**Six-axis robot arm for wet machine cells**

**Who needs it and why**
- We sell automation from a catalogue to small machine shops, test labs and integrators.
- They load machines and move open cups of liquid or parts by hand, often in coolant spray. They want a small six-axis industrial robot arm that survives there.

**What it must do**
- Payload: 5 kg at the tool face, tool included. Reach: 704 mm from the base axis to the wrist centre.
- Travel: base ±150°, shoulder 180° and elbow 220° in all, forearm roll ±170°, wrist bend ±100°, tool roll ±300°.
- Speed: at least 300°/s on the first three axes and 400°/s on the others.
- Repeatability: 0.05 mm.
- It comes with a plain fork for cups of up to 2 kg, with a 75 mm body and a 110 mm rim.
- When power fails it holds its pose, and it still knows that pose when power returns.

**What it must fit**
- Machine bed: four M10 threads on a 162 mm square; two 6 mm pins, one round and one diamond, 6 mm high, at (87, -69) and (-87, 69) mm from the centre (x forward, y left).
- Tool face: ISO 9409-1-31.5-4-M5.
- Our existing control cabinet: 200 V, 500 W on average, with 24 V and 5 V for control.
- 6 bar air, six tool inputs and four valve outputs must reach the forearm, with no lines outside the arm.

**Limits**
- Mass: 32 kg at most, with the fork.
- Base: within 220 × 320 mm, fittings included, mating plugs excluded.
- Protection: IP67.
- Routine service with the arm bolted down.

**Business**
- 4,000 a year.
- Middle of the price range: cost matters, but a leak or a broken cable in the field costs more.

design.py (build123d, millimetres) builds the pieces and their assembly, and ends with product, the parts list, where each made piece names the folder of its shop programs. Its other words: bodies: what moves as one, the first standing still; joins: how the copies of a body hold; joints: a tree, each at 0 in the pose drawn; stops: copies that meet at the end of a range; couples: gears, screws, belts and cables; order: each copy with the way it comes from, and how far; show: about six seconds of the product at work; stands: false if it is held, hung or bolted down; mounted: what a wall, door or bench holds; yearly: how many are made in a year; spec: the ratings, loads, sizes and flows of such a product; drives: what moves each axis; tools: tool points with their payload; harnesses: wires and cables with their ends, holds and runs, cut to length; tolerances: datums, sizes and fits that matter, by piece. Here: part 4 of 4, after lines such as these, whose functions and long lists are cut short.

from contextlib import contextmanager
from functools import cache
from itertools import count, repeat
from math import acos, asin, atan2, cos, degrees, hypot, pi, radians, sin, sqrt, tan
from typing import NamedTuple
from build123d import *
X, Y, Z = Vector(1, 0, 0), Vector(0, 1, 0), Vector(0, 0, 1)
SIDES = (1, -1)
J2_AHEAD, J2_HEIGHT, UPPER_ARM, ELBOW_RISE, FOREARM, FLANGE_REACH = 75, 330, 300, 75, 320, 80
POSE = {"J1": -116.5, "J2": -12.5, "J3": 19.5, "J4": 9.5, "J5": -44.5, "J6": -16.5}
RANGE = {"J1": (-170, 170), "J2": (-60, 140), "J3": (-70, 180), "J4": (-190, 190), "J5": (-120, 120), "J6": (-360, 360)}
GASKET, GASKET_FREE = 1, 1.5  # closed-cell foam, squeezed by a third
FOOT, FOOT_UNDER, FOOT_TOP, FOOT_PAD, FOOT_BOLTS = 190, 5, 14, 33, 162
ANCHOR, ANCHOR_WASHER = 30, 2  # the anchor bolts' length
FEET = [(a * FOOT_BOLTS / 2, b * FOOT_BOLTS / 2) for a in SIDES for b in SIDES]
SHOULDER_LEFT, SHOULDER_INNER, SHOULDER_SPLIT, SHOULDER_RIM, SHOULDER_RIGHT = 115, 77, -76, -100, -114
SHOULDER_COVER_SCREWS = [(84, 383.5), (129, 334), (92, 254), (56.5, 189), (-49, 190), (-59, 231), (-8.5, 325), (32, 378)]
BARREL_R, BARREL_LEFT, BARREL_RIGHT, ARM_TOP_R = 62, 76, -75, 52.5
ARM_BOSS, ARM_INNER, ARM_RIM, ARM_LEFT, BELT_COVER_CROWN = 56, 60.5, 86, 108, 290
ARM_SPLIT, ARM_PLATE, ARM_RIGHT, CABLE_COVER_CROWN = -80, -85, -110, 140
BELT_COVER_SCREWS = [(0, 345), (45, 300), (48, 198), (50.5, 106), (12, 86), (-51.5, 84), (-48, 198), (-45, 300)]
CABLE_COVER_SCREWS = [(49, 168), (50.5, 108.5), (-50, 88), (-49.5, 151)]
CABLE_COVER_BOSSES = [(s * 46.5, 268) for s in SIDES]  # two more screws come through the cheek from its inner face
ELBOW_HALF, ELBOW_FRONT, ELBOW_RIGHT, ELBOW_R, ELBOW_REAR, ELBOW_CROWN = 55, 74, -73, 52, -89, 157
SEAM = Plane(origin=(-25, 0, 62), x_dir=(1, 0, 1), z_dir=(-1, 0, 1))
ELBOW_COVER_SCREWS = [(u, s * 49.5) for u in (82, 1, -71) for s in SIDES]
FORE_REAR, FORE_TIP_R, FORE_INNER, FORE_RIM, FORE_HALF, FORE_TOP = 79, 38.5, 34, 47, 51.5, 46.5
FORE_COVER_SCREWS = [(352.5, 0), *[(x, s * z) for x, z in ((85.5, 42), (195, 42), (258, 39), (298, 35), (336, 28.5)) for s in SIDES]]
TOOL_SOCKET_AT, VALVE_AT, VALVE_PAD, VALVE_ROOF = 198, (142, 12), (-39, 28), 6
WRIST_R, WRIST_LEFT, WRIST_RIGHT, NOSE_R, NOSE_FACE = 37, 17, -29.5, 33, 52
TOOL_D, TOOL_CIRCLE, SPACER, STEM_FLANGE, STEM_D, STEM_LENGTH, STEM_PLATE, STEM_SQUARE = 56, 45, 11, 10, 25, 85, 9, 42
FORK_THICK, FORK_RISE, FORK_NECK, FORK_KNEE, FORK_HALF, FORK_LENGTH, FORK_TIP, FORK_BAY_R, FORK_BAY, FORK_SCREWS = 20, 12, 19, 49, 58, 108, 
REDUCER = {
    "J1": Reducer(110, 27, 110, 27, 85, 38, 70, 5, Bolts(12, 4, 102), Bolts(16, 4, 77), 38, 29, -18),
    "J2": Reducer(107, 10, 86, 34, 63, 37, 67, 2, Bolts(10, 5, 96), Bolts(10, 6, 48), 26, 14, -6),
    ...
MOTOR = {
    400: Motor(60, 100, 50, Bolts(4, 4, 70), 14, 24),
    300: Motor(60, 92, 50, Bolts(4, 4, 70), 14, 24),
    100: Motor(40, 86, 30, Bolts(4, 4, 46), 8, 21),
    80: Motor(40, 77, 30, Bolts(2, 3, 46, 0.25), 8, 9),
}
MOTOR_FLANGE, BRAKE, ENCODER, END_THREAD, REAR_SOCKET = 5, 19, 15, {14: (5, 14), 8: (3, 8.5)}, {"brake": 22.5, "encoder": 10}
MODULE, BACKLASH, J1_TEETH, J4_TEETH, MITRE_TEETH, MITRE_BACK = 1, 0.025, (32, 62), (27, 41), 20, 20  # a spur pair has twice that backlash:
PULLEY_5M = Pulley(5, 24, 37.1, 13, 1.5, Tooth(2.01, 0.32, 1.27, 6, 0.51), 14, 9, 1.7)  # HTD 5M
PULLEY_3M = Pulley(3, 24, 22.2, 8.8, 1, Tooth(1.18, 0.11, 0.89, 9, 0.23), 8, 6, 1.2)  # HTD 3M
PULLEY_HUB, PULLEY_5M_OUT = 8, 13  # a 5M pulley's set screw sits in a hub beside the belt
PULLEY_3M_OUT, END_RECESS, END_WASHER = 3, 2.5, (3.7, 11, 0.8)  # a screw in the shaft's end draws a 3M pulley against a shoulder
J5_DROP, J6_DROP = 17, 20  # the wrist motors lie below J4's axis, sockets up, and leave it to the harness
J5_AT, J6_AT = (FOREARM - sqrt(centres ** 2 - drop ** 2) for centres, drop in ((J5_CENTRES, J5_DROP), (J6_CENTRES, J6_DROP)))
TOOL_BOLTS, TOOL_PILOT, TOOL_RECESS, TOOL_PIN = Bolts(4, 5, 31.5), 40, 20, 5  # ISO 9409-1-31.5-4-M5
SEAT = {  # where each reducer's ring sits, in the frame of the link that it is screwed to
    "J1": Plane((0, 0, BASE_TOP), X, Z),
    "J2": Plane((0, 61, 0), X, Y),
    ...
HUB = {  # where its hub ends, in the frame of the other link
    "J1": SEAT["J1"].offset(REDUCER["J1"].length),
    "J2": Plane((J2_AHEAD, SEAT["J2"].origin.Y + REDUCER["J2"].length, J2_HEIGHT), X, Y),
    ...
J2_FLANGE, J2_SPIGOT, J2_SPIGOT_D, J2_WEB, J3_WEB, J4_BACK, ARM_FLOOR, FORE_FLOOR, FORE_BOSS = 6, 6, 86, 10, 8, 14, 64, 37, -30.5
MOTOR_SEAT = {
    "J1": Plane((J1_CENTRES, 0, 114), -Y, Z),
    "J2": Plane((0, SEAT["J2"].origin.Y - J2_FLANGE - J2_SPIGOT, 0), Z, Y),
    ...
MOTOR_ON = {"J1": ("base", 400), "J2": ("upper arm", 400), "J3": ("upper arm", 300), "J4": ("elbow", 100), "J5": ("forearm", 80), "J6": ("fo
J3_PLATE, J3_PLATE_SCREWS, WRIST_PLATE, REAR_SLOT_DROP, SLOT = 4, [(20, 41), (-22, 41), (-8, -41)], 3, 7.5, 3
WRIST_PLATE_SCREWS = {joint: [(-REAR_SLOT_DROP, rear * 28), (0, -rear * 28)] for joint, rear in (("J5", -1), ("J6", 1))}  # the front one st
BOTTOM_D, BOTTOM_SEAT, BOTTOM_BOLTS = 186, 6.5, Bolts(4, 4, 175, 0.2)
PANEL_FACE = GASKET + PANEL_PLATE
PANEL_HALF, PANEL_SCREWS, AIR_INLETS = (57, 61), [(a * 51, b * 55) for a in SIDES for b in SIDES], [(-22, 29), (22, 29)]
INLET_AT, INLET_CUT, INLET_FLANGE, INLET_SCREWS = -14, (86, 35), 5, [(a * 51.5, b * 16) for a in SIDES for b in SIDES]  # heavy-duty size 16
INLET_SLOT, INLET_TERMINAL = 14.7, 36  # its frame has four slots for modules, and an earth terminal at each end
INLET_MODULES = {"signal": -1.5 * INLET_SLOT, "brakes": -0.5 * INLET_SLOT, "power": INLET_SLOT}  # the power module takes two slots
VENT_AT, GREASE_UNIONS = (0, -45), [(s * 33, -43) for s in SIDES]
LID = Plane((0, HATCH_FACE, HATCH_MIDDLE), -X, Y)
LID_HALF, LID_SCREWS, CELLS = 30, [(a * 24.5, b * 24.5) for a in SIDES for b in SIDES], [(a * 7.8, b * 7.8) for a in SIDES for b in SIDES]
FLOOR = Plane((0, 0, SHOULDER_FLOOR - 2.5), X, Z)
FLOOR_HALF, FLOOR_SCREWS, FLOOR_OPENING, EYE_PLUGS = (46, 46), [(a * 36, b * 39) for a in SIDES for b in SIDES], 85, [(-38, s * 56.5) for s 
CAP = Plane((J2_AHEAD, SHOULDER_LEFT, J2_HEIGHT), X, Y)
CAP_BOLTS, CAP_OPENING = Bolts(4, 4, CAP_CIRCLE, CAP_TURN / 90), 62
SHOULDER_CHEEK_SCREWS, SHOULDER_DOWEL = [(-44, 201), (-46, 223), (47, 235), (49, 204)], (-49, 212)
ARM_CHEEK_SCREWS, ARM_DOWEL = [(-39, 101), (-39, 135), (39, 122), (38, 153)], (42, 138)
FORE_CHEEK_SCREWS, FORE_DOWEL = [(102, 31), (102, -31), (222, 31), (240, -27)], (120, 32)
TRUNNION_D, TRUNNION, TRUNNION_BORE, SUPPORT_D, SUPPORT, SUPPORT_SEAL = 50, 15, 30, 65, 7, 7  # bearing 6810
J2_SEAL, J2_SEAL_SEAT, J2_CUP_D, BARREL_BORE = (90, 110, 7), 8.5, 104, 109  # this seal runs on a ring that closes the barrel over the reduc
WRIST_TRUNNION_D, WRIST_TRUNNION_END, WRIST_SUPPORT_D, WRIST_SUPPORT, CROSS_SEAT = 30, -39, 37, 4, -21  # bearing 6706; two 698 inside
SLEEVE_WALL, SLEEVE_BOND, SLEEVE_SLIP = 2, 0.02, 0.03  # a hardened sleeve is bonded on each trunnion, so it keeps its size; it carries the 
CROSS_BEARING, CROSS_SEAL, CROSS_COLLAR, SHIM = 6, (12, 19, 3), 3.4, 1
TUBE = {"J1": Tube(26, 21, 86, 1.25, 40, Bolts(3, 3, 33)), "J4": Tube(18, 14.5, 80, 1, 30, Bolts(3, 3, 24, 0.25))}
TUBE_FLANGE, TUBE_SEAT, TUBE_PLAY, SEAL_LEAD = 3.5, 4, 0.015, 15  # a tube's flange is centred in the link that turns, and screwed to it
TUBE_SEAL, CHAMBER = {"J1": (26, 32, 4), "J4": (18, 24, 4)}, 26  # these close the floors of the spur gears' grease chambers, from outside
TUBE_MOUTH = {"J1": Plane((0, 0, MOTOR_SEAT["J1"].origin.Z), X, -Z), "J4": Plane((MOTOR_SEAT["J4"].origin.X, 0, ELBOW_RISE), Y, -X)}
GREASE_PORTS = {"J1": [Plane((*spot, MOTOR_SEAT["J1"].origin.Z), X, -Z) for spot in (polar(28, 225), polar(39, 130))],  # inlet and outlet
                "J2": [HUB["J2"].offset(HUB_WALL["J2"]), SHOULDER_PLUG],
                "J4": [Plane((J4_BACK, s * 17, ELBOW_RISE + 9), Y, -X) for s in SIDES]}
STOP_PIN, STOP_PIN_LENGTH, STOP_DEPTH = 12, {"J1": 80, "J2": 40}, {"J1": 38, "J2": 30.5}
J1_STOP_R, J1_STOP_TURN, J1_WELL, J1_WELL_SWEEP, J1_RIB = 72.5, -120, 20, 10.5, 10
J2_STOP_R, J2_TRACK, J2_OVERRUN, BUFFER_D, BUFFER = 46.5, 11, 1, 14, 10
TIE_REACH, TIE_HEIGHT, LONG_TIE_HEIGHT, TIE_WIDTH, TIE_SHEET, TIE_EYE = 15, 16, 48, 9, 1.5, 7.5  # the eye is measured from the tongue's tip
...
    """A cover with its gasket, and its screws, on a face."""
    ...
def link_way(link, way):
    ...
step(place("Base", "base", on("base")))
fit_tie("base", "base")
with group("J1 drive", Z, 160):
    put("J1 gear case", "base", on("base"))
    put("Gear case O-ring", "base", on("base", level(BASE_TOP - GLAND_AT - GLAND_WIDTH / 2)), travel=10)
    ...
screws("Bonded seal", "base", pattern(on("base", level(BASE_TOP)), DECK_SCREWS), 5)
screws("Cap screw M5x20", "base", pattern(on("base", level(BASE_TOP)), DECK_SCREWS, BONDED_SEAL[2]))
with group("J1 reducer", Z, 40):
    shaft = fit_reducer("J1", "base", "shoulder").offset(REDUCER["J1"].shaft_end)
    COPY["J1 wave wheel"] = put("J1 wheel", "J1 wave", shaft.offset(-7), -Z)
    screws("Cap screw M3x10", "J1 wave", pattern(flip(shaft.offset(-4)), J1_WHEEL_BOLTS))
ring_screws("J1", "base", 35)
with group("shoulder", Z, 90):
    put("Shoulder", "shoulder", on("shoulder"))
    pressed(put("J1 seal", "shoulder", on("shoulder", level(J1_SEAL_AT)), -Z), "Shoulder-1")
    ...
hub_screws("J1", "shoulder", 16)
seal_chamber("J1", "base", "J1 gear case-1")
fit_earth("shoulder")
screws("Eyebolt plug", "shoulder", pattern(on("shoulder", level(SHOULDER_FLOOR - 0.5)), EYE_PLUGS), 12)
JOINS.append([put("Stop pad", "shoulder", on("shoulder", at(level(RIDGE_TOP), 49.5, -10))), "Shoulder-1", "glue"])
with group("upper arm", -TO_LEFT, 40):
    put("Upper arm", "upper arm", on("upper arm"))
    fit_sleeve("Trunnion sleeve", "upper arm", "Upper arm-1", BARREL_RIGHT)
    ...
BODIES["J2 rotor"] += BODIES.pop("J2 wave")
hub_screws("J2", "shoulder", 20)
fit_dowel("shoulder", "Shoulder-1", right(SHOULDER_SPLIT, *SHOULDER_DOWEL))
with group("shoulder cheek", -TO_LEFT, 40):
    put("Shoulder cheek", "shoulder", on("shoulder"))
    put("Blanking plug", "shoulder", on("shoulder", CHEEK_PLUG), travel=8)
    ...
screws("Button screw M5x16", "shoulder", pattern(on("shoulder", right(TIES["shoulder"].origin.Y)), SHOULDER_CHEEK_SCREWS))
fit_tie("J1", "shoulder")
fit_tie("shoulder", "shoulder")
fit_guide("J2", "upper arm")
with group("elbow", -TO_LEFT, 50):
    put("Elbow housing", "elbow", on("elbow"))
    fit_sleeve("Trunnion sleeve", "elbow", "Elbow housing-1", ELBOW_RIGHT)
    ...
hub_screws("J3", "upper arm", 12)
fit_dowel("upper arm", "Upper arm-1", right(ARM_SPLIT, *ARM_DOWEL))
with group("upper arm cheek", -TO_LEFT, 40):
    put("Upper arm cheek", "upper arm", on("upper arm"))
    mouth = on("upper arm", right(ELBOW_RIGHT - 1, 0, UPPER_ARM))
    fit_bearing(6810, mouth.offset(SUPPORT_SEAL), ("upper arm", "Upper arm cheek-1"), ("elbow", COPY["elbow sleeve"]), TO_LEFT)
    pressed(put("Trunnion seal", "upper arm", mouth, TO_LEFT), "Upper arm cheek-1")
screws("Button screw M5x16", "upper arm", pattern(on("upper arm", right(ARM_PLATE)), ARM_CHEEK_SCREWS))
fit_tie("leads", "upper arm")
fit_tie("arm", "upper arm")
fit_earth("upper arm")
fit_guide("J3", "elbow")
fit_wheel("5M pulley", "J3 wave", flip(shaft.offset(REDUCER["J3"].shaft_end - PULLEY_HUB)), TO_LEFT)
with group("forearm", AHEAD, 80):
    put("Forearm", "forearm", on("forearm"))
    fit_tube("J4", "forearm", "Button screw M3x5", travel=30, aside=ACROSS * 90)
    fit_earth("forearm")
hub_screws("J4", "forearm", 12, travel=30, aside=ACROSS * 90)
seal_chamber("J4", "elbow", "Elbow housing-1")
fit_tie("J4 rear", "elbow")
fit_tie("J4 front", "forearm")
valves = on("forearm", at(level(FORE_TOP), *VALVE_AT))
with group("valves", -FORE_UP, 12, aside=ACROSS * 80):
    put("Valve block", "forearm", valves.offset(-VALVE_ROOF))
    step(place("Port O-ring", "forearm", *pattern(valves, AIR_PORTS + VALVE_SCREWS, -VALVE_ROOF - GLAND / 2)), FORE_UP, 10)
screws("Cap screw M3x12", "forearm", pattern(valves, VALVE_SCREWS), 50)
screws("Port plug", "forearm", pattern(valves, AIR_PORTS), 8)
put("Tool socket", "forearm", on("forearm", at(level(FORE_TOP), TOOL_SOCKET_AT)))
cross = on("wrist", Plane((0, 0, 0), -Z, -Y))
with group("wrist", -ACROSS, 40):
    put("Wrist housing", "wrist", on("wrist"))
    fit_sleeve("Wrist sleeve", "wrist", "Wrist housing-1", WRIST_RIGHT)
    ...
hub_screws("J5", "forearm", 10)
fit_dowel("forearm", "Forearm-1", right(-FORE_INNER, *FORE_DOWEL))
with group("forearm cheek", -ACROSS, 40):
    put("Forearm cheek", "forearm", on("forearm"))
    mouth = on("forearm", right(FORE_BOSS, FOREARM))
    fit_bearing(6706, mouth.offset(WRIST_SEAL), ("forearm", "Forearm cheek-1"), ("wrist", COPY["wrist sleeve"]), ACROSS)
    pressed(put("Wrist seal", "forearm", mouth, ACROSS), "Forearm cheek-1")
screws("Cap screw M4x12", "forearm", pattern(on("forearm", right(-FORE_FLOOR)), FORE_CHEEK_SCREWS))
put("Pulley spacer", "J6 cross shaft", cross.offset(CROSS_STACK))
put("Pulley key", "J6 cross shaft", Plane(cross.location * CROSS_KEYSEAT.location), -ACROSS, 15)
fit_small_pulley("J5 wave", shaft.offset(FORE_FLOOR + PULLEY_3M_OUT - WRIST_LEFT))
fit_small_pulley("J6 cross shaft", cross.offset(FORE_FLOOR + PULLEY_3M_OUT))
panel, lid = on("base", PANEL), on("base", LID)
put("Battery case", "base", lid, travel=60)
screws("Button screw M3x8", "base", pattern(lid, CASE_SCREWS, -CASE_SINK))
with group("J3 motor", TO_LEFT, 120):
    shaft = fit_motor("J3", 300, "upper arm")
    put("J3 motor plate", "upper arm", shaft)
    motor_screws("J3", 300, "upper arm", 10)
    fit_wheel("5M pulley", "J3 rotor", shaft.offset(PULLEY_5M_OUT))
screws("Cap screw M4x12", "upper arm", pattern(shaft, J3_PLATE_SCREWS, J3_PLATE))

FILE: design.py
fit_belt("J3", "upper arm", PULLEY_5M, PULLEY_5M_OUT + PULLEY_5M.width / 2, Z)
for joint, length, to_wrist in (("J5", 10, (FOREARM - J5_AT, 0, J5_DROP)), ("J6", 16, (FOREARM - J6_AT, 0, J6_DROP))):
    with group(f"{joint} motor", on("forearm", MOTOR_SEAT[joint]).z_dir, 90):
        shaft = fit_motor(joint, 80, "forearm")
        put("Wrist motor plate", "forearm", shaft if joint == "J6" else flip(shaft.offset(WRIST_PLATE)), shaft.z_dir)
        motor_screws(joint, 80, "forearm", 8)
        fit_small_pulley(f"{joint} rotor", shaft.offset(PULLEY_3M_OUT))
    screws(f"Cap screw M4x{length}", "forearm", pattern(shaft, WRIST_PLATE_SCREWS[joint], WRIST_PLATE))
    fit_belt(joint, "forearm", PULLEY_3M, PULLEY_3M_OUT + PULLEY_3M.width / 2, to_wrist)
with group("tool flange", link_way("flange", X), 40):
    put("Tool flange", "flange", on("flange", HUB["J6"]))
    fit_dowel("flange", "Tool flange-1", at(HUB["J6"], TOOL_BOLTS.circle / 2, 0, FLANGE_LENGTH))
hub_screws("J6", "flange", 10)

# connector plate
with group("connector plate", panel.z_dir, 40):
    lined("base", panel, "Connector gasket", "Connector plate", "M4", PANEL_SCREWS)
    screws("Grease union", "base", pattern(panel, GREASE_UNIONS, PANEL_FACE), 20)
    screws("Union nut", "base", [flip(p) for p in pattern(panel, GREASE_UNIONS, GASKET)], 20)
    screws("Grease plug", "base", pattern(panel, GREASE_UNIONS, PANEL_FACE + UNION_HEAD), 10)
    put("Inlet connector", "base", at(panel, 0, INLET_AT, PANEL_FACE))
    screws("Cap screw M4x8", "base", pattern(panel, inlet_screws(), PANEL_FACE + INLET_FLANGE))
    screws("Air coupling", "base", pattern(panel, AIR_INLETS, PANEL_FACE), 20)
    screws("Coupling nut", "base", [flip(p) for p in pattern(panel, AIR_INLETS, GASKET)], 20)
    put("Breather vent", "base", at(panel, *VENT_AT, PANEL_FACE), travel=10)
screws("Cap screw M4x10", "base", pattern(panel, PANEL_SCREWS, PANEL_FACE))

# covers
step(place("Cell", "base", *[flip(at(lid, u, v, -2)) if u * v > 0 else at(lid, u, v, -52.3) for u, v in CELLS]), lid.z_dir, 60)
put("Battery contact cap", "base", lid)
close("base", LID, "Battery gasket", "Battery lid", "Button screw M4x10", LID_SCREWS)
close("base", flip(level(BOTTOM_SEAT)), "Bottom gasket", "Bottom plate", "Button screw M4x10", BOTTOM_BOLTS)
close("shoulder", FLOOR, "Floor gasket", "Floor plate", "Cap screw M4x10", FLOOR_SCREWS, aside=link_way("shoulder", -X) * 150)
close("shoulder", CAP, "Cap gasket", "Shoulder cap", "Button screw M4x10", CAP_BOLTS)
close("shoulder", right(SHOULDER_RIM), "Shoulder gasket", "Shoulder cover", "Cap screw M4x16", SHOULDER_COVER_SCREWS, SHOULDER_COVER_SEAT)
close("upper arm", left(ARM_RIM), "Belt gasket", "Belt cover", "Cap screw M4x20", BELT_COVER_SCREWS, BELT_COVER_SEAT, True)
close("upper arm", right(ARM_PLATE), "Cable gasket", "Cable cover", "Cap screw M4x20", CABLE_COVER_SCREWS, CABLE_COVER_SEAT)
for u, v in CABLE_COVER_BOSSES:  # a short driver stands in the fork; for the rear one J3 is turned down
    screws("Inner cover screw", "upper arm", [on("upper arm", left(ARM_SPLIT, u, v))], 15, link_way("upper arm", X) * 2 * u)
close("elbow", SEAM, "Elbow gasket", "Elbow cover", "Cap screw M4x12", ELBOW_COVER_SCREWS, ELBOW_COVER_SEAT)
for rim in (left(FORE_RIM), right(-FORE_RIM)):
    close("forearm", rim, "Forearm gasket", "Forearm cover", "Cap screw M3x10", FORE_COVER_SCREWS, FORE_COVER)

# on site: the closed arm is bolted down, and gets its tool
for head in pattern(on("base", level(FOOT_TOP)), FEET):
    put("Anchor washer", "base", head, travel=10)
    screws("Anchor bolt", "base", [head.offset(ANCHOR_WASHER)], ANCHOR + 2, Vector(head.origin.X, head.origin.Y))
face = on("flange", HUB["J6"].offset(FLANGE_LENGTH))
put("Tool spacer", "flange", face)
screws("Tool screw M5x12", "flange", pattern(face, TOOL_BOLTS, SPACER - 6))
put("Tool extension", "flange", face.offset(SPACER))
for head in pattern(face, STEM_BOLTS):
    screws("Tool screw M5x20", "flange", [head.offset(SPACER + STEM_FLANGE)], aside=(head.origin - face.origin) * 2)
put("Fork", "flange", on("flange", at(level(FORK_RISE - FORK_THICK / 2), SPACER + STEM_LENGTH)), face.z_dir)
screws("Tool screw M5x20", "flange", [flip(at(face, FORK_RISE, s * FORK_SCREWS / 2, SPACER + STEM_LENGTH - STEM_PLATE)) for s in SIDES])


# ---------------------------------------------------------------- wiring
# All rails come from the controller's cabinet, through the inlet connector; its stop circuit cuts motor power and brake supply.
#   motors    amplifier, 200 V (340 V on its link), through the inlet's 500 V module; three phases and earth each: J1, J2 2.6 A; J3 2 A; J4 1 A; J5, J6 0.9 A; three times that for a second
#   brakes    24 V, a pair each, 0.3 A, through the 160 V module, which also brings the encoders' 5 V; they hold when it is off
#   encoders  5 V, 0.1 A each, shared out by the battery board with 6 V from the four cells; a serial pair each; one screened cable each, up to the inlet
#   tool      24 V, 0.5 A, and six inputs in a screened cable, to the tool socket; four valve coils of 24 V, 20 mA
#   earth     from the terminal on the connector's frame to a welded splice, and by a wire each to the motors and to screws of their own in all five links that 200 V passes
#   air       6 bar through hose 1 to the valves, and back through hose 2; the fork needs none, so the ports are plugged
MOTOR_WIRE = {400: ("AWG22", 2.6), 300: ("AWG22", 2), 100: ("AWG24", 1), 80: ("AWG24", 0.9)}
SCREEN, SCREENED_D = ("SCREEN", "green", 0), 2.5
ENCODER_CORES = [("+5V", "red", 0.1), ("GND", "black", 0.1), ("VBAT", "orange", 0.001), ("{}_SD_P", "violet", 0.02), ("{}_SD_N", "grey", 0.02), SCREEN]
TOOL_CORES, TOOL_WIRES = [*[(f"RI{k}", "white", 0.01) for k in range(1, 7)], SCREEN], [("TOOL_24V", "brown", 0.5), ("TOOL_0V", "blue", 0.5)]
VALVE_WIRES = [("VALVE_0V", "blue", 0.08), *[(f"RO{k}", "pink", 0.02) for k in range(1, 5)]]
SCREENED = {**{f"{joint}e": [(net.format(joint), *more) for net, *more in ENCODER_CORES] for joint in MOTOR_ON}, "tool": TOOL_CORES}
BUNDLE_R = {"base": 6.6, "J1": 6.5, "shoulder": 6.5, "J2": 6.5, "leads": 2.3, "arm": 5.6, "J3": 5.6, "J4 rear": 4.8, "J4 front": 4.8}
INLINE = {"J2m": ("Micro-Fit 2x3", (15, -53, 142)), "J2e": ("Micro-Fit 2x4", (15, -64, 140))}  # J2's plug pairs, just inside the upper arm's window


def point(link, x, y, z):
    return list((FRAME[link] * Pos(x, y, z)).position)


def tie(name, along=Z, height=TIE_HEIGHT - 4):
    copy = COPY[f"{name} tie"]
    piece, _, number = copy.rpartition("-")
    bracket = Plane(PLACES[piece][int(number) - 1])
    way = bracket.from_local_coords(along) - bracket.origin
    return {"tie": copy, "at": list(bracket.from_local_coords((TIE_REACH + BUNDLE_R[name] + 0.2, 0, height))), "along": list(way)}


def guide_tie(joint, link, hand):
    """hand is 1 where the harness winds on anticlockwise."""
    slot, r = spun(on(link, GUIDES[joint]), -hand * GUIDE_TIE), BUNDLE_R[joint]
    return {"tie": COPY[f"{joint} guide"], "at": list(slot.from_local_coords((GUIDE_R + r - 1.3, 0, r + 2.3))), "along": list(spun(slot, -hand * 2.5).y_dir)}


def breakout(link, spot, along):
    return {"at": point(link, *spot), "along": list(link_way(link, along))}

def motor_socket(joint, part):
    link, watts = MOTOR_ON[joint]
    seat, motor = on(link, MOTOR_SEAT[joint]), MOTOR[watts]
    height, plug = (ENCODER + BRAKE / 2, "Micro-Fit 2x3") if part == "brake" else (ENCODER / 2, "JST GH 6")
    x, height, out = (REAR_SOCKET[part], ENCODER * (part == "brake"), -seat.z_dir) if watts == 300 else (motor.square / 2, height, seat.x_dir)
    return {"on": COPY[f"{joint} {part}"], "by": plug, "at": list(seat.from_local_coords((x, 0, height - motor.length))), "out": list(out), "row": list(seat.y_dir),
            "keyed": f"label {joint} on the lead", **({"after": f"{joint} belt-1"} if f"{joint} belt" in PIECES else {})}


def contacts(copy, plane, poles, in_row, pitch):
    """Contacts in rows, at the back of a connector."""
    rows = -(-poles // in_row)
    pins = {str(k + 1): list(plane.from_local_coords(((k % in_row - (in_row - 1) / 2) * pitch, (k // in_row - (rows - 1) / 2) * pitch, 0))) for k in range(poles)}
    return {"on": copy, "by": "solder", "at": list(plane.origin), "out": list(plane.z_dir), "pins": pins}


def loose_end(copy, by, plane):
    return {"on": copy, "by": by, "at": list(plane.origin), "out": list(plane.z_dir), "row": list(plane.x_dir), "pitch": 1.5}


def plug_end(copy, by, plane):
    return {"on": copy, "by": by, "at": list(plane.origin), "out": list(plane.z_dir), "row": list(plane.x_dir)}


def inline_plug(name, way, **words):
    plug, spot = INLINE[name]
    return {"by": plug, "body": "upper arm", "at": point("upper arm", *spot), "out": list(link_way("upper arm", way)), "row": list(link_way("upper arm", Z)), **words}


def motor_wires(joint, source):
    """source gives the contact that a wire starts from, by its part of the inlet and its pin at the motor."""
    size, amps = MOTOR_WIRE[MOTOR_ON[joint][1]]
    power = [*[("power", f"{joint}_{phase}", size, colour, amps) for phase, colour in zip("UVW", ("red", "white", "black"))], ("earths", "PE", size, "green-yellow", 0),
             ("brakes", f"{joint}_BRAKE_P", "AWG26", "yellow", 0.3), ("brakes", f"{joint}_BRAKE_N", "AWG26", "blue", 0.3)]
    return [[net, source(end, pin), f"{joint}m.{pin}", f"{awg} PTFE flex {colour}", load] for pin, (end, net, awg, colour, load) in enumerate(power, 1)]


def arm_wires():
    """The cables keep their screens to 20 behind the inlet. From there the pairs go on twisted, the screens to the frame's clamp, and the encoders' supply to the board."""
    pins = {"earths": repeat(1), **{end: count(1) for end in ("board", "screens", *INLET_MODULES)}}
    wires = [wire for joint in MOTOR_ON for wire in motor_wires(joint, lambda end, _: f"{end}.{next(pins[end])}")]
    for pin, (net, colour, load) in enumerate([core for cores in SCREENED.values() for core in cores], 1):
        end = {"+5V": "board", "GND": "board", "VBAT": "board", "SCREEN": "screens"}.get(net, "signal")
        wires.append([net, f"{end}.{next(pins[end])}", f"jackets.{pin}", f"AWG{30 if 'RI' in net else 28} PTFE {colour}", load])
    for end, singles, first in (("tool", TOOL_WIRES, len(TOOL_CORES) + 1), ("valves", VALVE_WIRES, 1)):
        wires += [[net, f"signal.{next(pins['signal'])}", f"{end}.{pin}", f"AWG28 PTFE flex {colour}", load] for pin, (net, colour, load) in enumerate(singles, first)]
    wires += [["PE", "earths.1", f"{link} earth.1", f"{'AWG18' if link == 'base' else 'AWG20 PTFE flex'} green-yellow", 0] for link in EARTH]
    return wires + [["PE", "frame.1", "earths.1", "1.5 mm2 green-yellow", 0]]


def screened_cable(source, pins, end):
    kind = "6x0.05 screened robot cable" if end == "tool" else "5x0.08 screened robot cable, twisted pairs"
    return {"kind": f"{kind}, ETFE, served screen, for torsion of 720 degrees a metre each way", "d": SCREENED_D, "from": source, "to": end, "cores": [[net, str(next(pins)), str(pin), colour, load] for pin, (net, colour, load) in enumerate(SCREENED[end], 1)]}


def arm_cables():
    pins = count(1)
    return [*[screened_cable("jackets", pins, end) for end in SCREENED], *[{"kind": "PU hose", "d": 3, "from": f"air {k}", "to": f"valve air {k}"} for k in (1, 2)]]


def grease_line(name, k, length):
    """J1's chamber is drained and filled with grade 00 grease at the rear plate, through the inlet, until it shows at the outlet."""
    port, union = GREASE_PORTS["J1"][k].offset(FITTING), flip(at(panel, *GREASE_UNIONS[k], PANEL_FACE - UNION_TAIL))
    return {"name": name, "after": "Battery case-1",
            "ends": {"case": loose_end(f"Grease fitting-{k + 1}", "fitting", on("base", port)), "plate": loose_end(f"Grease union-{k + 1}", "fitting", union)},
            "runs": [["case", length, point("base", -38, 1.25 * port.origin.Y, 32), "plate"]], "cables": [{"kind": "PU hose", "d": GREASE_HOSE, "from": "case", "to": "plate"}]}


def sleeved(*via):
    """Where the harness crosses a joint, it lies greased in a loose braid."""
    return {"via": list(via), "cover": "braid"}


def earth_ring(link):
    face = on(link, EARTH[link])
    return {"on": COPY[f"{link} earth"], "by": "ring M4", "at": list(face.origin), "out": list(face.x_dir), "row": list(face.z_dir)}


insert = flip(at(panel, 0, INLET_AT, PANEL_FACE - 10))
valve_end = Plane(valves.from_local_coords((VALVE_PAD[1], 0, -VALVE_ROOF - 9)), valves.y_dir, valves.x_dir)
# What the guides pay out is taken up by an S at J2, and by a hairpin and a wide U at J3.
J2_LOOP = [(37, 211), (66, 217), (78, 242), (69, 269), (45, 287), (21, 305), (10, 331), (23, 357), (51, 364)]
J3_LOOP = [(16, 197), (9, 226), (-18, 238), (-38, 219), (-42, 188), (-39, 157), (-30, 128), (-6, 110), (23, 117), (36, 144), (37, 175), (37, 206), (36, 237), (35, 268), (32, 298)]
NOSE_TURN = point("forearm", 255, 9, 12)
HARNESSES = [
    {"name": "Arm", "after": "Battery case-1",
     "ends": {"power": contacts("Inlet connector-1", at(insert, INLET_MODULES["power"]), 18, 4, 6), "brakes": contacts("Inlet connector-1", at(insert, INLET_MODULES["brakes"]), 12, 3, 4),
              "signal": contacts("Inlet connector-1", at(insert, INLET_MODULES["signal"]), 25, 4, 3), "screens": contacts("Inlet connector-1", at(insert, -INLET_TERMINAL), len(SCREENED), 1, 2),
              "frame": loose_end("Inlet connector-1", "ferrule", at(insert, INLET_TERMINAL)),
              "earths": {"by": "splice", "at": list(at(insert, INLET_TERMINAL, 0, 35).origin), "along": list(insert.z_dir)},
              **{f"{link} earth": earth_ring(link) for link in EARTH},
              "board": {"board": "Battery board-1", "ref": "J3"}, "jackets": {"by": "strip", "at": list(at(insert, INLET_MODULES["signal"], 0, 22).origin), "along": list(insert.z_dir)},
              **{f"air {k}": loose_end(f"Air coupling-{k}", "fitting", flip(at(panel, *spot, PANEL_FACE - 12))) for k, spot in enumerate(AIR_INLETS, 1)},
              **{f"{joint}{mark}": motor_socket(joint, part) for joint in MOTOR_ON if joint != "J2" for mark, part in (("m", "brake"), ("e", "encoder"))},
              "J2m": inline_plug("J2m", -X, mates="J2 power lead.plug"), "J2e": inline_plug("J2e", -X, mates="J2 encoder lead.plug"),
              "tool": plug_end("Tool socket-1", "JST SH 9", flip(on("forearm", at(level(FORE_TOP - 8), TOOL_SOCKET_AT)))),
              "valves": plug_end("Valve block-1", "JST GH 5", valve_end),
              **{f"valve air {k}": loose_end("Valve block-1", "fitting", at(valve_end, s * 9)) for k, s in enumerate(SIDES, 1)}},
     "holds": {"base": tie("base", Y), "J1": tie("J1"), "shoulder": tie("shoulder", Y, 13), "J2": guide_tie("J2", "upper arm", -1), "leads": tie("leads", Y),
               "arm": tie("arm", Y, 10), "J3": guide_tie("J3", "elbow", 1), "J4 rear": tie("J4 rear", Z, LONG_TIE_HEIGHT - 4), "J4 front": tie("J4 front", Y, LONG_TIE_HEIGHT - 4),
               "barrel": breakout("upper arm", (4, -56, 58), Z), "neck": breakout("upper arm", (6, -56, 85), Z),
               "elbow": breakout("elbow", (3, -55, -3), Y), "return": breakout("forearm", (216, 24, 14), X)},
     "runs": [["power", 125, "base"], ["brakes", 130, "base"], {"via": ["signal", 20, "jackets"], "cover": "twisted"}, ["screens", 26, "jackets"], ["board", 125, "jackets"],
              {"via": ["jackets", 235, *[point("base", *spot) for spot in ((-84, 20, 62), (-78, 28, 90), (-102, 38, 100), (-124, 42, 74), (-121, 33, 42), (-100, 10, 27))], "base"], "cover": "ties"},
              ["air 1", 130, point("base", -100, 4, 70), "base"], ["air 2", 130, point("base", -100, -20, 70), "base"],
              ["frame", 31, "earths"], ["earths", 85, "base"], ["base", 125, point("base", -48, 6, 60), "base earth"], ["J1", 100, point("shoulder", -10, -84, 216), point("shoulder", 2, -70, 211), "shoulder earth"],
              ["neck", 84, "upper arm earth"], ["elbow", 66, "elbow earth"], ["return", 42, point("forearm", 198, 31, 4), "forearm earth"],
              ["base", 150, point("base", 10, -52, 36), "J1m"], ["base", 145, point("base", 10, -46, 22), "J1e"],
              sleeved("base", 324, point("base", -12, 0, 34), point("base", 0, 0, 100), point("base", 0, 0, 190), point("shoulder", -7, -20, 226), "J1"),
              sleeved("J1", 41, "shoulder"),
              sleeved("shoulder", 295, *[point("shoulder", x, -99, z) for x, z in J2_LOOP], "J2"),
              ["J2", 147, *[point("upper arm", *spot) for spot in ((22, -99, 6), (8, -90, -5), (-4, -76, -3), (-7, -61, 14))], "barrel"],
              ["barrel", 27, "neck"], ["neck", 101, point("upper arm", 12, -76, 128), "arm"],
              ["barrel", 64, point("upper arm", -7, -60, 86), "leads"], ["leads", 55, "J2m"], ["leads", 45, "J2e"],
              ["neck", 42, "J3m"], ["neck", 45, "J3e"],
              sleeved("arm", 498, *[point("upper arm", x, -95.5, z) for x, z in J3_LOOP], "J3"),
              ["J3", 90, *[point("elbow", *spot) for spot in ((-4, -96, 24), (-8, -89, 3), (-2, -75, -4))], "elbow"],
              ["elbow", 82, point("elbow", -25, -42, 14), "J4m"], ["elbow", 102, point("elbow", -50, -38, 12), "J4e"],
              sleeved("elbow", 215, *[point("elbow", *spot) for spot in ((-8, -18, -10), (-44, 14, -6), (-66, 30, 28), (-70, 16, 58))], "J4 rear"),
              sleeved("J4 rear", 289, point("elbow", 15, -1, ELBOW_RISE), point("elbow", 75, -1, ELBOW_RISE + 1), point("forearm", J6_AT, -3, 5), "J4 front"),
              # Beyond the front tie the wires turn back in the forearm's nose, and keep clear of the stretch that twists.
              ["J4 front", 85, point("forearm", 258, 10, 5), point("forearm", 240, 26, 7), "return"], ["return", 52, "valve air 1"], ["return", 57, "valve air 2"], ["return", 55, "valves"],
              ["return", 70, point("forearm", 172, 17, 20), "J6m"], ["return", 75, point("forearm", 176, 27, 20), "J6e"],
              ["J4 front", 70, point("forearm", 250, -13, 14), point("forearm", 232, -17, 27), "J5m"],
              ["J4 front", 135, NOSE_TURN, *[point("forearm", *spot) for spot in ((238, 23, 24), (220, 8, 28), (217, -18, 25))], "J5e"],
              ["J4 front", 110, NOSE_TURN, point("forearm", 236, 24, 20), point("forearm", 208, 10, 20), "tool"]],
     "wires": arm_wires(),
     "cables": arm_cables()},
    # J2's motor gets its two leads on the bench; they are drawn up the neck as the drive goes into the barrel.
    *[{"name": name, "after": "@J2 drive", "ends": {"plug": inline_plug(end, X, mates=f"Arm.{end}"), end: {**motor_socket("J2", part), "after": "J2 flange O-ring-1"}},
       "runs": [["plug", 140, point("upper arm", 40, y, 118), point("upper arm", 16, y + 4, 78), end]], **content}
      for name, end, part, y, content in (("J2 power lead", "J2m", "brake", -38, {"wires": motor_wires("J2", lambda _, pin: f"plug.{pin}")}),
                                          ("J2 encoder lead", "J2e", "encoder", -49, {"cables": [screened_cable("plug", count(1), "J2e")]}))],
    grease_line("Grease inlet", 0, 195), grease_line("Grease outlet", 1, 190),
    {"name": "Encoder supply", "after": "Battery case-1",
     "ends": {"inlet": contacts("Inlet connector-1", at(insert, INLET_MODULES["brakes"], -11), 2, 2, 4), "board": {"board": "Battery board-1", "ref": "J2"}},
     "runs": [{"via": ["inlet", 140, "board"], "cover": "twisted"}],
     "wires": [["+5V", "inlet.1", "board.1", "AWG24 red", 0.6], ["GND", "inlet.2", "board.3", "AWG24 black", 0.6]]},
    {"name": "Battery leads", "after": "Battery case-1",
     "ends": {"cells": loose_end("Battery case-1", "lead", flip(at(lid, 12, 0, -55))), "board": {"board": "Battery board-1", "ref": "J1"}},
     "runs": [{"via": ["cells", 100, point("base", -40, 24, 85), "board"], "cover": "twisted"}],
     "wires": [["BATT", "cells.1", "board.1", "AWG24 red", 0.01], ["GND", "cells.2", "board.2", "AWG24 black", 0.01]]},
]

# ---------------------------------------------------------------- motion
AXES = {"J1": ("base", "shoulder", Z), "J2": ("shoulder", "upper arm", Y), "J3": ("upper arm", "elbow", -Y),
        "J4": ("elbow", "forearm", X), "J5": ("forearm", "wrist", -Y), "J6": ("wrist", "flange", X)}
# Rated: at most the motor's torque x the ratio x 0.7 (J3 54, J5 13.1, J6 8.1), and at most the reducer's rated torque; J5 uses its allowed mean torque of 14, at a shorter life.
# At top speed the motors turn 5,400 to 5,830 rpm; J2's reducer then sees 5,830, where 5,600 is usual for its size, and is ordered for that.
RATING = {"J1": (51, 127, 350), "J2": (87, 204, 350), "J3": (44, 96, 400), "J4": (17, 44, 450), "J5": (13, 30, 450), "J6": (6.7, 20, 720)}  # N m, N m, degrees a second


def hinge(name, link, body, plane, **words):
    return {"name": name, "type": "hinge", "on": link, "moves": body, "at": list(plane.origin), "axis": list(plane.z_dir), **words}


JOINTS = [
    *[hinge(j, link, moves, on(moves, Plane((0, 0, 0), z_dir=axis)), range=[end - POSE[j] for end in RANGE[j]]) for j, (link, moves, axis) in AXES.items()],
    *[hinge(f"{j} rotor", link, f"{j} rotor", on(link, MOTOR_SEAT[j])) for j, (link, _) in MOTOR_ON.items()],
    *[hinge(f"{j} wave", link, f"{j} wave", on(link, seats[j])) for j, link, seats in (("J1", "base", SEAT), ("J3", "upper arm", HUB), ("J4", "elbow", SEAT), ("J5", "forearm", HUB), ("J6", "wrist", SEAT))],
    hinge("J6 cross shaft", "wrist", "J6 cross shaft", cross),
]
# The controller ends each range; J1 and J2 meet their stops about a degree further on.
J1_END = 180 - degrees(asin((STOP_PIN + J1_RIB) / 2 / J1_STOP_R))
STOPS = [*[{"joint": "J1", "at": s * J1_END - POSE["J1"], "between": ["J1 stop pin-1", "Shoulder-1"]} for s in (-1, 1)],
         *[{"joint": "J2", "at": end + s * J2_OVERRUN - POSE["J2"], "between": ["J2 stop pin-1", f"J2 stop buffer-{k}"]} for end, s, k in zip(RANGE["J2"], (-1, 1), (2, 1))]]
# At J3 and J5 the flexspline is held and the circular spline turns, so the wave generator makes one turn more.
WAVE_TURNS = {j: ratio + 1 if j in ("J3", "J5") else ratio for j, ratio in RATIO.items()}
COUPLES = [
    *[{"follows": "J2 rotor" if j == "J2" else f"{j} wave", "drive": j, "ratio": ratio if j == "J2" else -ratio, "between": [f"{j} wave generator-1", f"{j} {part}-1"], "unit": True}
      for (j, ratio), part in zip(WAVE_TURNS.items(), ("flexspline", "circular spline", "circular spline", "flexspline", "circular spline", "flexspline"))],
    *[{"follows": f"{j} rotor", "drive": f"{j} wave", "ratio": -wheel / pinion, "between": [f"{j} pinion-1", f"{j} wheel-1"]} for j, (pinion, wheel) in (("J1", J1_TEETH), ("J4", J4_TEETH))],
    {"follows": "J6 cross shaft", "drive": "J6 wave", "ratio": -1, "between": ["Mitre gear-1", "Mitre gear-2"]},
    *[{"follows": f"{j} rotor", "drive": drive, "between": [COPY[f"{j} rotor wheel"], COPY[f"{drive} wheel"]], "belt": f"{j} belt-1"} for j, drive in (("J3", "J3 wave"), ("J5", "J5 wave"), ("J6", "J6 cross shaft"))],
]
# J5 rolls one mitre gear round the other, which turns J6 by a fiftieth as much, and the controller takes that out; the couples leave it out
DRIVES = [{"joint": j, "by": [COPY[f"{j} stator"], COPY[f"{j} rotor"]], "rated": rated, "peak": peak, "speed": speed, "brake": True, **({"with": "J5"} if j == "J6" else {})}
          for j, (rated, peak, speed) in RATING.items()]


def go(seconds, *angles):
    return {"move": {j: angle - POSE[j] for j, angle in zip(POSE, angles)}, "seconds": seconds}


SHOW = [go(1.3, -130, 30, -25, 0, 55, 0), go(0.7, -130, 45, 3, 0, 42, 0), go(0.8, -130, 10, 5, 0, 5, 0), go(1.5, 45, 20, 0, 0, 20, 0),
        go(1, 45, 25, 25, 90, 60, -90), go(0.8, 45, 25, 25, 90, 60, 30), go(1.7, *POSE.values())]


TOLERANCES = {}


def held(piece, plane, d, size, position=0.04, **words):
    """A round face of diameter d, just below the plane."""
    feature = {"at": list(plane.from_local_coords((d / 2, 0, -1.8))), "size": size, **({"position": position} if position else {}), **words}
    TOLERANCES.setdefault(piece, {"general": "ISO 2768-mK", "features": []})["features"].append(feature)


for link, hole in (("Shoulder", right(SHOULDER_SPLIT, *SHOULDER_DOWEL)), ("Upper arm", right(ARM_SPLIT, *ARM_DOWEL)), ("Forearm", right(-FORE_INNER, *FORE_DOWEL))):
    held(link, hole, DOWEL_D + DOWEL_PRESS, [0, 0.012], 0.1)

for cheek, mouth, d in (("Shoulder", left(SHOULDER_SPLIT, J2_AHEAD, J2_HEIGHT), SUPPORT_D), ("Upper arm", left(ELBOW_RIGHT - 1, 0, UPPER_ARM), SUPPORT_D), ("Forearm", left(FORE_BOSS, FOREARM), WRIST_SUPPORT_D)):
    held(f"{cheek} cheek", mouth, d, "H7", 0.1)
for link, root, d, zone in (("Upper arm", BARREL_RIGHT, TRUNNION_D, 0.06), ("Elbow housing", ELBOW_RIGHT, TRUNNION_D, 0.04), ("Wrist housing", WRIST_RIGHT, WRIST_TRUNNION_D, 0.03)):
    held(link, left(root), sleeve_seat(d), "js7", zone)  # its set-up takes its zero from the finished seat of the reducer, through the cored bore
for piece, d in (("Trunnion sleeve", TRUNNION_D), ("Wrist sleeve", WRIST_TRUNNION_D)):
    held(piece, flip(level(0)), d - SLEEVE_SLIP, [0, 0.011], None, ra=0.4)  # 0.007 to 0.03 of play in the bearing
    held(piece, flip(level(0)), d - 2 * SLEEVE_WALL, "H6", None)
for piece, joint in (("J1 gear case", "J1"), ("Elbow housing", "J3"), ("Elbow housing", "J4"), ("Wrist housing", "J5"), ("Wrist housing", "J6")):
    held(piece, SEAT[joint], REDUCER[joint].pilot_d, "H7")
for piece, joint in (("J1 gear case", "J1"), ("Elbow housing", "J4")):
    held(piece, flip(MOTOR_SEAT[joint]), MOTOR[MOTOR_ON[joint][1]].pilot_d, "H7")
    held(piece, TUBE_MOUTH[joint], TUBE_SEAL[joint][1], "H8", 0.06)
for piece, joint in (("Shoulder", "J1"), ("Forearm", "J4")):
    held(piece, flip(HUB[joint]), TUBE[joint].flange_d, "H7")
    held(f"{joint} guide tube", level(0), TUBE[joint].flange_d - TUBE_PLAY, "js6", None)
    held(f"{joint} guide tube", level(10 - TUBE[joint].length), TUBE[joint].d, "h8", 0.03, ra=0.4)
held("J2 seal ring", level(8), J2_SEAL[0], "h8", 0.03, ra=0.4)
for piece, joint in (("Shoulder", "J2"), ("Upper arm", "J3"), ("Forearm", "J5")):
    held(piece, HUB[joint].offset(1.3), REDUCER[joint].hub_d, "H7")
held("Upper arm", SEAT["J2"].offset(-J2_FLANGE), J2_SPIGOT_D, "H7")
held("Wrist housing", right(CROSS_SEAT - CROSS_BEARING), CROSS_SEAL[1], "H7")
ANCHOR_BOLTS = [f"Anchor bolt-{k}" for k in range(1, 5)]  # they go into the machine bed


def copies(piece):
    shape = SHAPES[piece]()
    return [where * shape for where in PLACES[piece]]


if __name__ == "__main__":
    assembly = Compound(children=[
        *copies("Base"),  # Base
        *copies("J1 gear case"),  # J1 gear case
        *copies("Shoulder"),  # Shoulder
        *copies("Shoulder cheek"),  # Shoulder cheek
        *copies("Upper arm"),  # Upper arm
        *copies("Upper arm cheek"),  # Upper arm cheek
        *copies("Elbow housing"),  # Elbow housing
        *copies("Forearm"),  # Forearm
        *copies("Forearm cheek"),  # Forearm cheek
        *copies("Wrist housing"),  # Wrist housing
        *copies("Shoulder cover"),  # Shoulder cover
        *copies("Belt cover"),  # Belt cover
        *copies("Cable cover"),  # Cable cover
        *copies("Elbow cover"),  # Elbow cover
        *copies("Forearm cover"),  # Forearm cover
        *copies("Cable guide"),  # Cable guide
        *copies("Shoulder cap"),  # Shoulder cap
        *copies("Floor plate"),  # Floor plate
        *copies("Elbow front plate"),  # Elbow front plate
        *copies("Elbow hatch"),  # Elbow hatch
        *copies("Battery lid"),  # Battery lid
        *copies("Bottom plate"),  # Bottom plate
        *copies("Connector plate"),  # Connector plate
        *copies("Tie bracket"),  # Tie bracket
        *copies("Long tie bracket"),  # Long tie bracket
        *copies("J3 motor plate"),  # J3 motor plate
        *copies("Wrist motor plate"),  # Wrist motor plate
        *copies("Bottom gasket"),  # Bottom gasket
        *copies("Connector gasket"),  # Connector gasket
        *copies("Battery gasket"),  # Battery gasket
        *copies("Floor gasket"),  # Floor gasket
        *copies("Cap gasket"),  # Cap gasket
        *copies("Hatch gasket"),  # Hatch gasket
        *copies("Shoulder gasket"),  # Shoulder gasket
        *copies("Belt gasket"),  # Belt gasket
        *copies("Cable gasket"),  # Cable gasket
        *copies("Elbow gasket"),  # Elbow gasket
        *copies("Forearm gasket"),  # Forearm gasket
        *copies("J1 pinion"),  # J1 pinion
        *copies("J1 wheel"),  # J1 wheel
        *copies("J4 pinion"),  # J4 pinion
        *copies("J4 wheel"),  # J4 wheel
        *copies("Cross shaft"),  # Cross shaft
        *copies("J1 guide tube"),  # J1 guide tube
        *copies("J4 guide tube"),  # J4 guide tube
        *copies("Tool flange"),  # Tool flange
        *copies("5M pulley"),  # 5M pulley
        *copies("3M motor pulley"),  # 3M motor pulley
        *copies("3M wrist pulley"),  # 3M wrist pulley
        *copies("J2 motor flange"),  # J2 motor flange
        *copies("Tool spacer"),  # Tool spacer
        *copies("Fork"),  # Fork
        *copies("Tool extension"),  # Tool extension
        *copies("Trunnion sleeve"),  # Trunnion sleeve
        *copies("Wrist sleeve"),  # Wrist sleeve
        *copies("J2 seal ring"),  # J2 seal ring
        *copies("Battery board"),  # Battery board
        *copies("J1 circular spline"),  # J1 circular spline
        *copies("J1 flexspline"),  # J1 flexspline
        *copies("J1 wave generator"),  # J1 wave generator
        *copies("J2 circular spline"),  # J2 circular spline
        *copies("J2 flexspline"),  # J2 flexspline
        *copies("J2 wave generator"),  # J2 wave generator
        *copies("J3 circular spline"),  # J3 circular spline
        *copies("J3 flexspline"),  # J3 flexspline
        *copies("J3 wave generator"),  # J3 wave generator
        *copies("J4 circular spline"),  # J4 circular spline
        *copies("J4 flexspline"),  # J4 flexspline
        *copies("J4 wave generator"),  # J4 wave generator
        *copies("J5 circular spline"),  # J5 circular spline
        *copies("J5 flexspline"),  # J5 flexspline
        *copies("J5 wave generator"),  # J5 wave generator
        *copies("J6 circular spline"),  # J6 circular spline
        *copies("J6 flexspline"),  # J6 flexspline
        *copies("J6 wave generator"),  # J6 wave generator
        *copies("Motor stator 400 W"),  # Motor stator 400 W
        *copies("Motor rotor 400 W"),  # Motor rotor 400 W
        *copies("Motor brake 400 W"),  # Motor brake 400 W
        *copies("Motor encoder 400 W"),  # Motor encoder 400 W
        *copies("Motor stator 300 W"),  # Motor stator 300 W
        *copies("Motor rotor 300 W"),  # Motor rotor 300 W
        *copies("Motor brake 300 W"),  # Motor brake 300 W
        *copies("Motor encoder 300 W"),  # Motor encoder 300 W
        *copies("Motor stator 100 W"),  # Motor stator 100 W
        *copies("Motor rotor 100 W"),  # Motor rotor 100 W
        *copies("Motor brake 100 W"),  # Motor brake 100 W
        *copies("Motor encoder 100 W"),  # Motor encoder 100 W
        *copies("Motor stator 80 W"),  # Motor stator 80 W
        *copies("Motor rotor 80 W"),  # Motor rotor 80 W
        *copies("Motor brake 80 W"),  # Motor brake 80 W
        *copies("Motor encoder 80 W"),  # Motor encoder 80 W
        *copies("Bearing 6810 inner ring"),  # Bearing 6810 inner ring
        *copies("Bearing 6810 outer ring"),  # Bearing 6810 outer ring
        *copies("Bearing 6706 inner ring"),  # Bearing 6706 inner ring
        *copies("Bearing 6706 outer ring"),  # Bearing 6706 outer ring
        *copies("Bearing 698 inner ring"),  # Bearing 698 inner ring
        *copies("Bearing 698 outer ring"),  # Bearing 698 outer ring
        *copies("J1 seal"),  # J1 seal
        *copies("J2 seal"),  # J2 seal
        *copies("J4 seal"),  # J4 seal
        *copies("Trunnion seal"),  # Trunnion seal
        *copies("Wrist seal"),  # Wrist seal
        *copies("J1 tube seal"),  # J1 tube seal
        *copies("J4 tube seal"),  # J4 tube seal
        *copies("Cross shaft seal"),  # Cross shaft seal
        *copies("J3 belt"),  # J3 belt
        *copies("J5 belt"),  # J5 belt
        *copies("J6 belt"),  # J6 belt
        *copies("Mitre gear"),  # Mitre gear
        *copies("Circlip"),  # Circlip
        *copies("Dowel"),  # Dowel
        *copies("Pulley spacer"),  # Pulley spacer
        *copies("Pulley washer"),  # Pulley washer
        *copies("Pulley key"),  # Pulley key
        *copies("Gear shim"),  # Gear shim
        *copies("Bonded seal"),  # Bonded seal
        *copies("Toothed washer"),  # Toothed washer
        *copies("Anchor washer"),  # Anchor washer
        *copies("J1 stop pin"),  # J1 stop pin
        *copies("J2 stop pin"),  # J2 stop pin
        *copies("J2 stop buffer"),  # J2 stop buffer
        *copies("Spacer ring M3"),  # Spacer ring M3
        *copies("Spacer ring M4"),  # Spacer ring M4
        *copies("Spacer ring M4, high"),  # Spacer ring M4, high
        *copies("Stop collar"),  # Stop collar
        *copies("Stop pad"),  # Stop pad
        *copies("Cell"),  # Cell
        *copies("Battery case"),  # Battery case
        *copies("Battery contact cap"),  # Battery contact cap
        *copies("Inlet connector"),  # Inlet connector
        *copies("Air coupling"),  # Air coupling
        *copies("Breather vent"),  # Breather vent
        *copies("Coupling nut"),  # Coupling nut
        *copies("Grease fitting"),  # Grease fitting
        *copies("Grease union"),  # Grease union
        *copies("Union nut"),  # Union nut
        *copies("Valve block"),  # Valve block
        *copies("Gear case O-ring"),  # Gear case O-ring
        *copies("Port O-ring"),  # Port O-ring
        *copies("J2 flange O-ring"),  # J2 flange O-ring
        *copies("J1 motor O-ring"),  # J1 motor O-ring
        *copies("J4 motor O-ring"),  # J4 motor O-ring
        *copies("Port plug"),  # Port plug
        *copies("Tool socket"),  # Tool socket
        *copies("Cap screw M3x8"),  # Cap screw M3x8
        *copies("Cap screw M3x10"),  # Cap screw M3x10
        *copies("Cap screw M3x12"),  # Cap screw M3x12
        *copies("Cap screw M3x16"),  # Cap screw M3x16
        *copies("Cap screw M3x25"),  # Cap screw M3x25
        *copies("Cap screw M4x8"),  # Cap screw M4x8
        *copies("Cap screw M4x10"),  # Cap screw M4x10
        *copies("Cap screw M4x12"),  # Cap screw M4x12
        *copies("Cap screw M4x16"),  # Cap screw M4x16
        *copies("Cap screw M4x20"),  # Cap screw M4x20
        *copies("Cap screw M4x22"),  # Cap screw M4x22
        *copies("Cap screw M4x35"),  # Cap screw M4x35
        *copies("Cap screw M5x16"),  # Cap screw M5x16
        *copies("Cap screw M5x20"),  # Cap screw M5x20
        *copies("Cap screw M5x30"),  # Cap screw M5x30
        *copies("Cap screw M6x16"),  # Cap screw M6x16
        *copies("Cap screw M6x20"),  # Cap screw M6x20
        *copies("Button screw M3x5"),  # Button screw M3x5
        *copies("Button screw M3x6"),  # Button screw M3x6
        *copies("Button screw M3x8"),  # Button screw M3x8
        *copies("Button screw M4x10"),  # Button screw M4x10
        *copies("Button screw M5x16"),  # Button screw M5x16
        *copies("Set screw M3, thread lock"),  # Set screw M3, thread lock
        *copies("Set screw M4, thread lock"),  # Set screw M4, thread lock
        *copies("Pulley screw, thread lock"),  # Pulley screw, thread lock
        *copies("Tool screw M5x12"),  # Tool screw M5x12
        *copies("Tool screw M5x20"),  # Tool screw M5x20
        *copies("Bracket screw, thread lock"),  # Bracket screw, thread lock
        *copies("Inner cover screw"),  # Inner cover screw
        *copies("Earth screw"),  # Earth screw
        *copies("Anchor bolt"),  # Anchor bolt
        *copies("Grease plug"),  # Grease plug
        *copies("Eyebolt plug"),  # Eyebolt plug
        *copies("Blanking plug"),  # Blanking plug
    ])

product = {
    "name": "Six-axis industrial robot arm",
    "yearly": 4000,
    "pieces": PIECES,
    "bodies": BODIES,
    "joins": JOINS,
    "joints": JOINTS,
    "stops": STOPS,
    "couples": COUPLES,
    "drives": DRIVES,
    "tools": [{"on": "Tool flange-1", "at": list(FLANGE.position), "payload_kg": 5}],
    "harnesses": HARNESSES,
    "order": STEPS[0],
    "show": SHOW,
    "tolerances": TOLERANCES,
    "stands": False,
    "mounted": ["Base-1", *ANCHOR_BOLTS],
    "spec": {"grams": 27600, "volts": 200, "watts": 500, "ip": 67},  # the arm's 27 kg, and 0.6 kg of tool
}
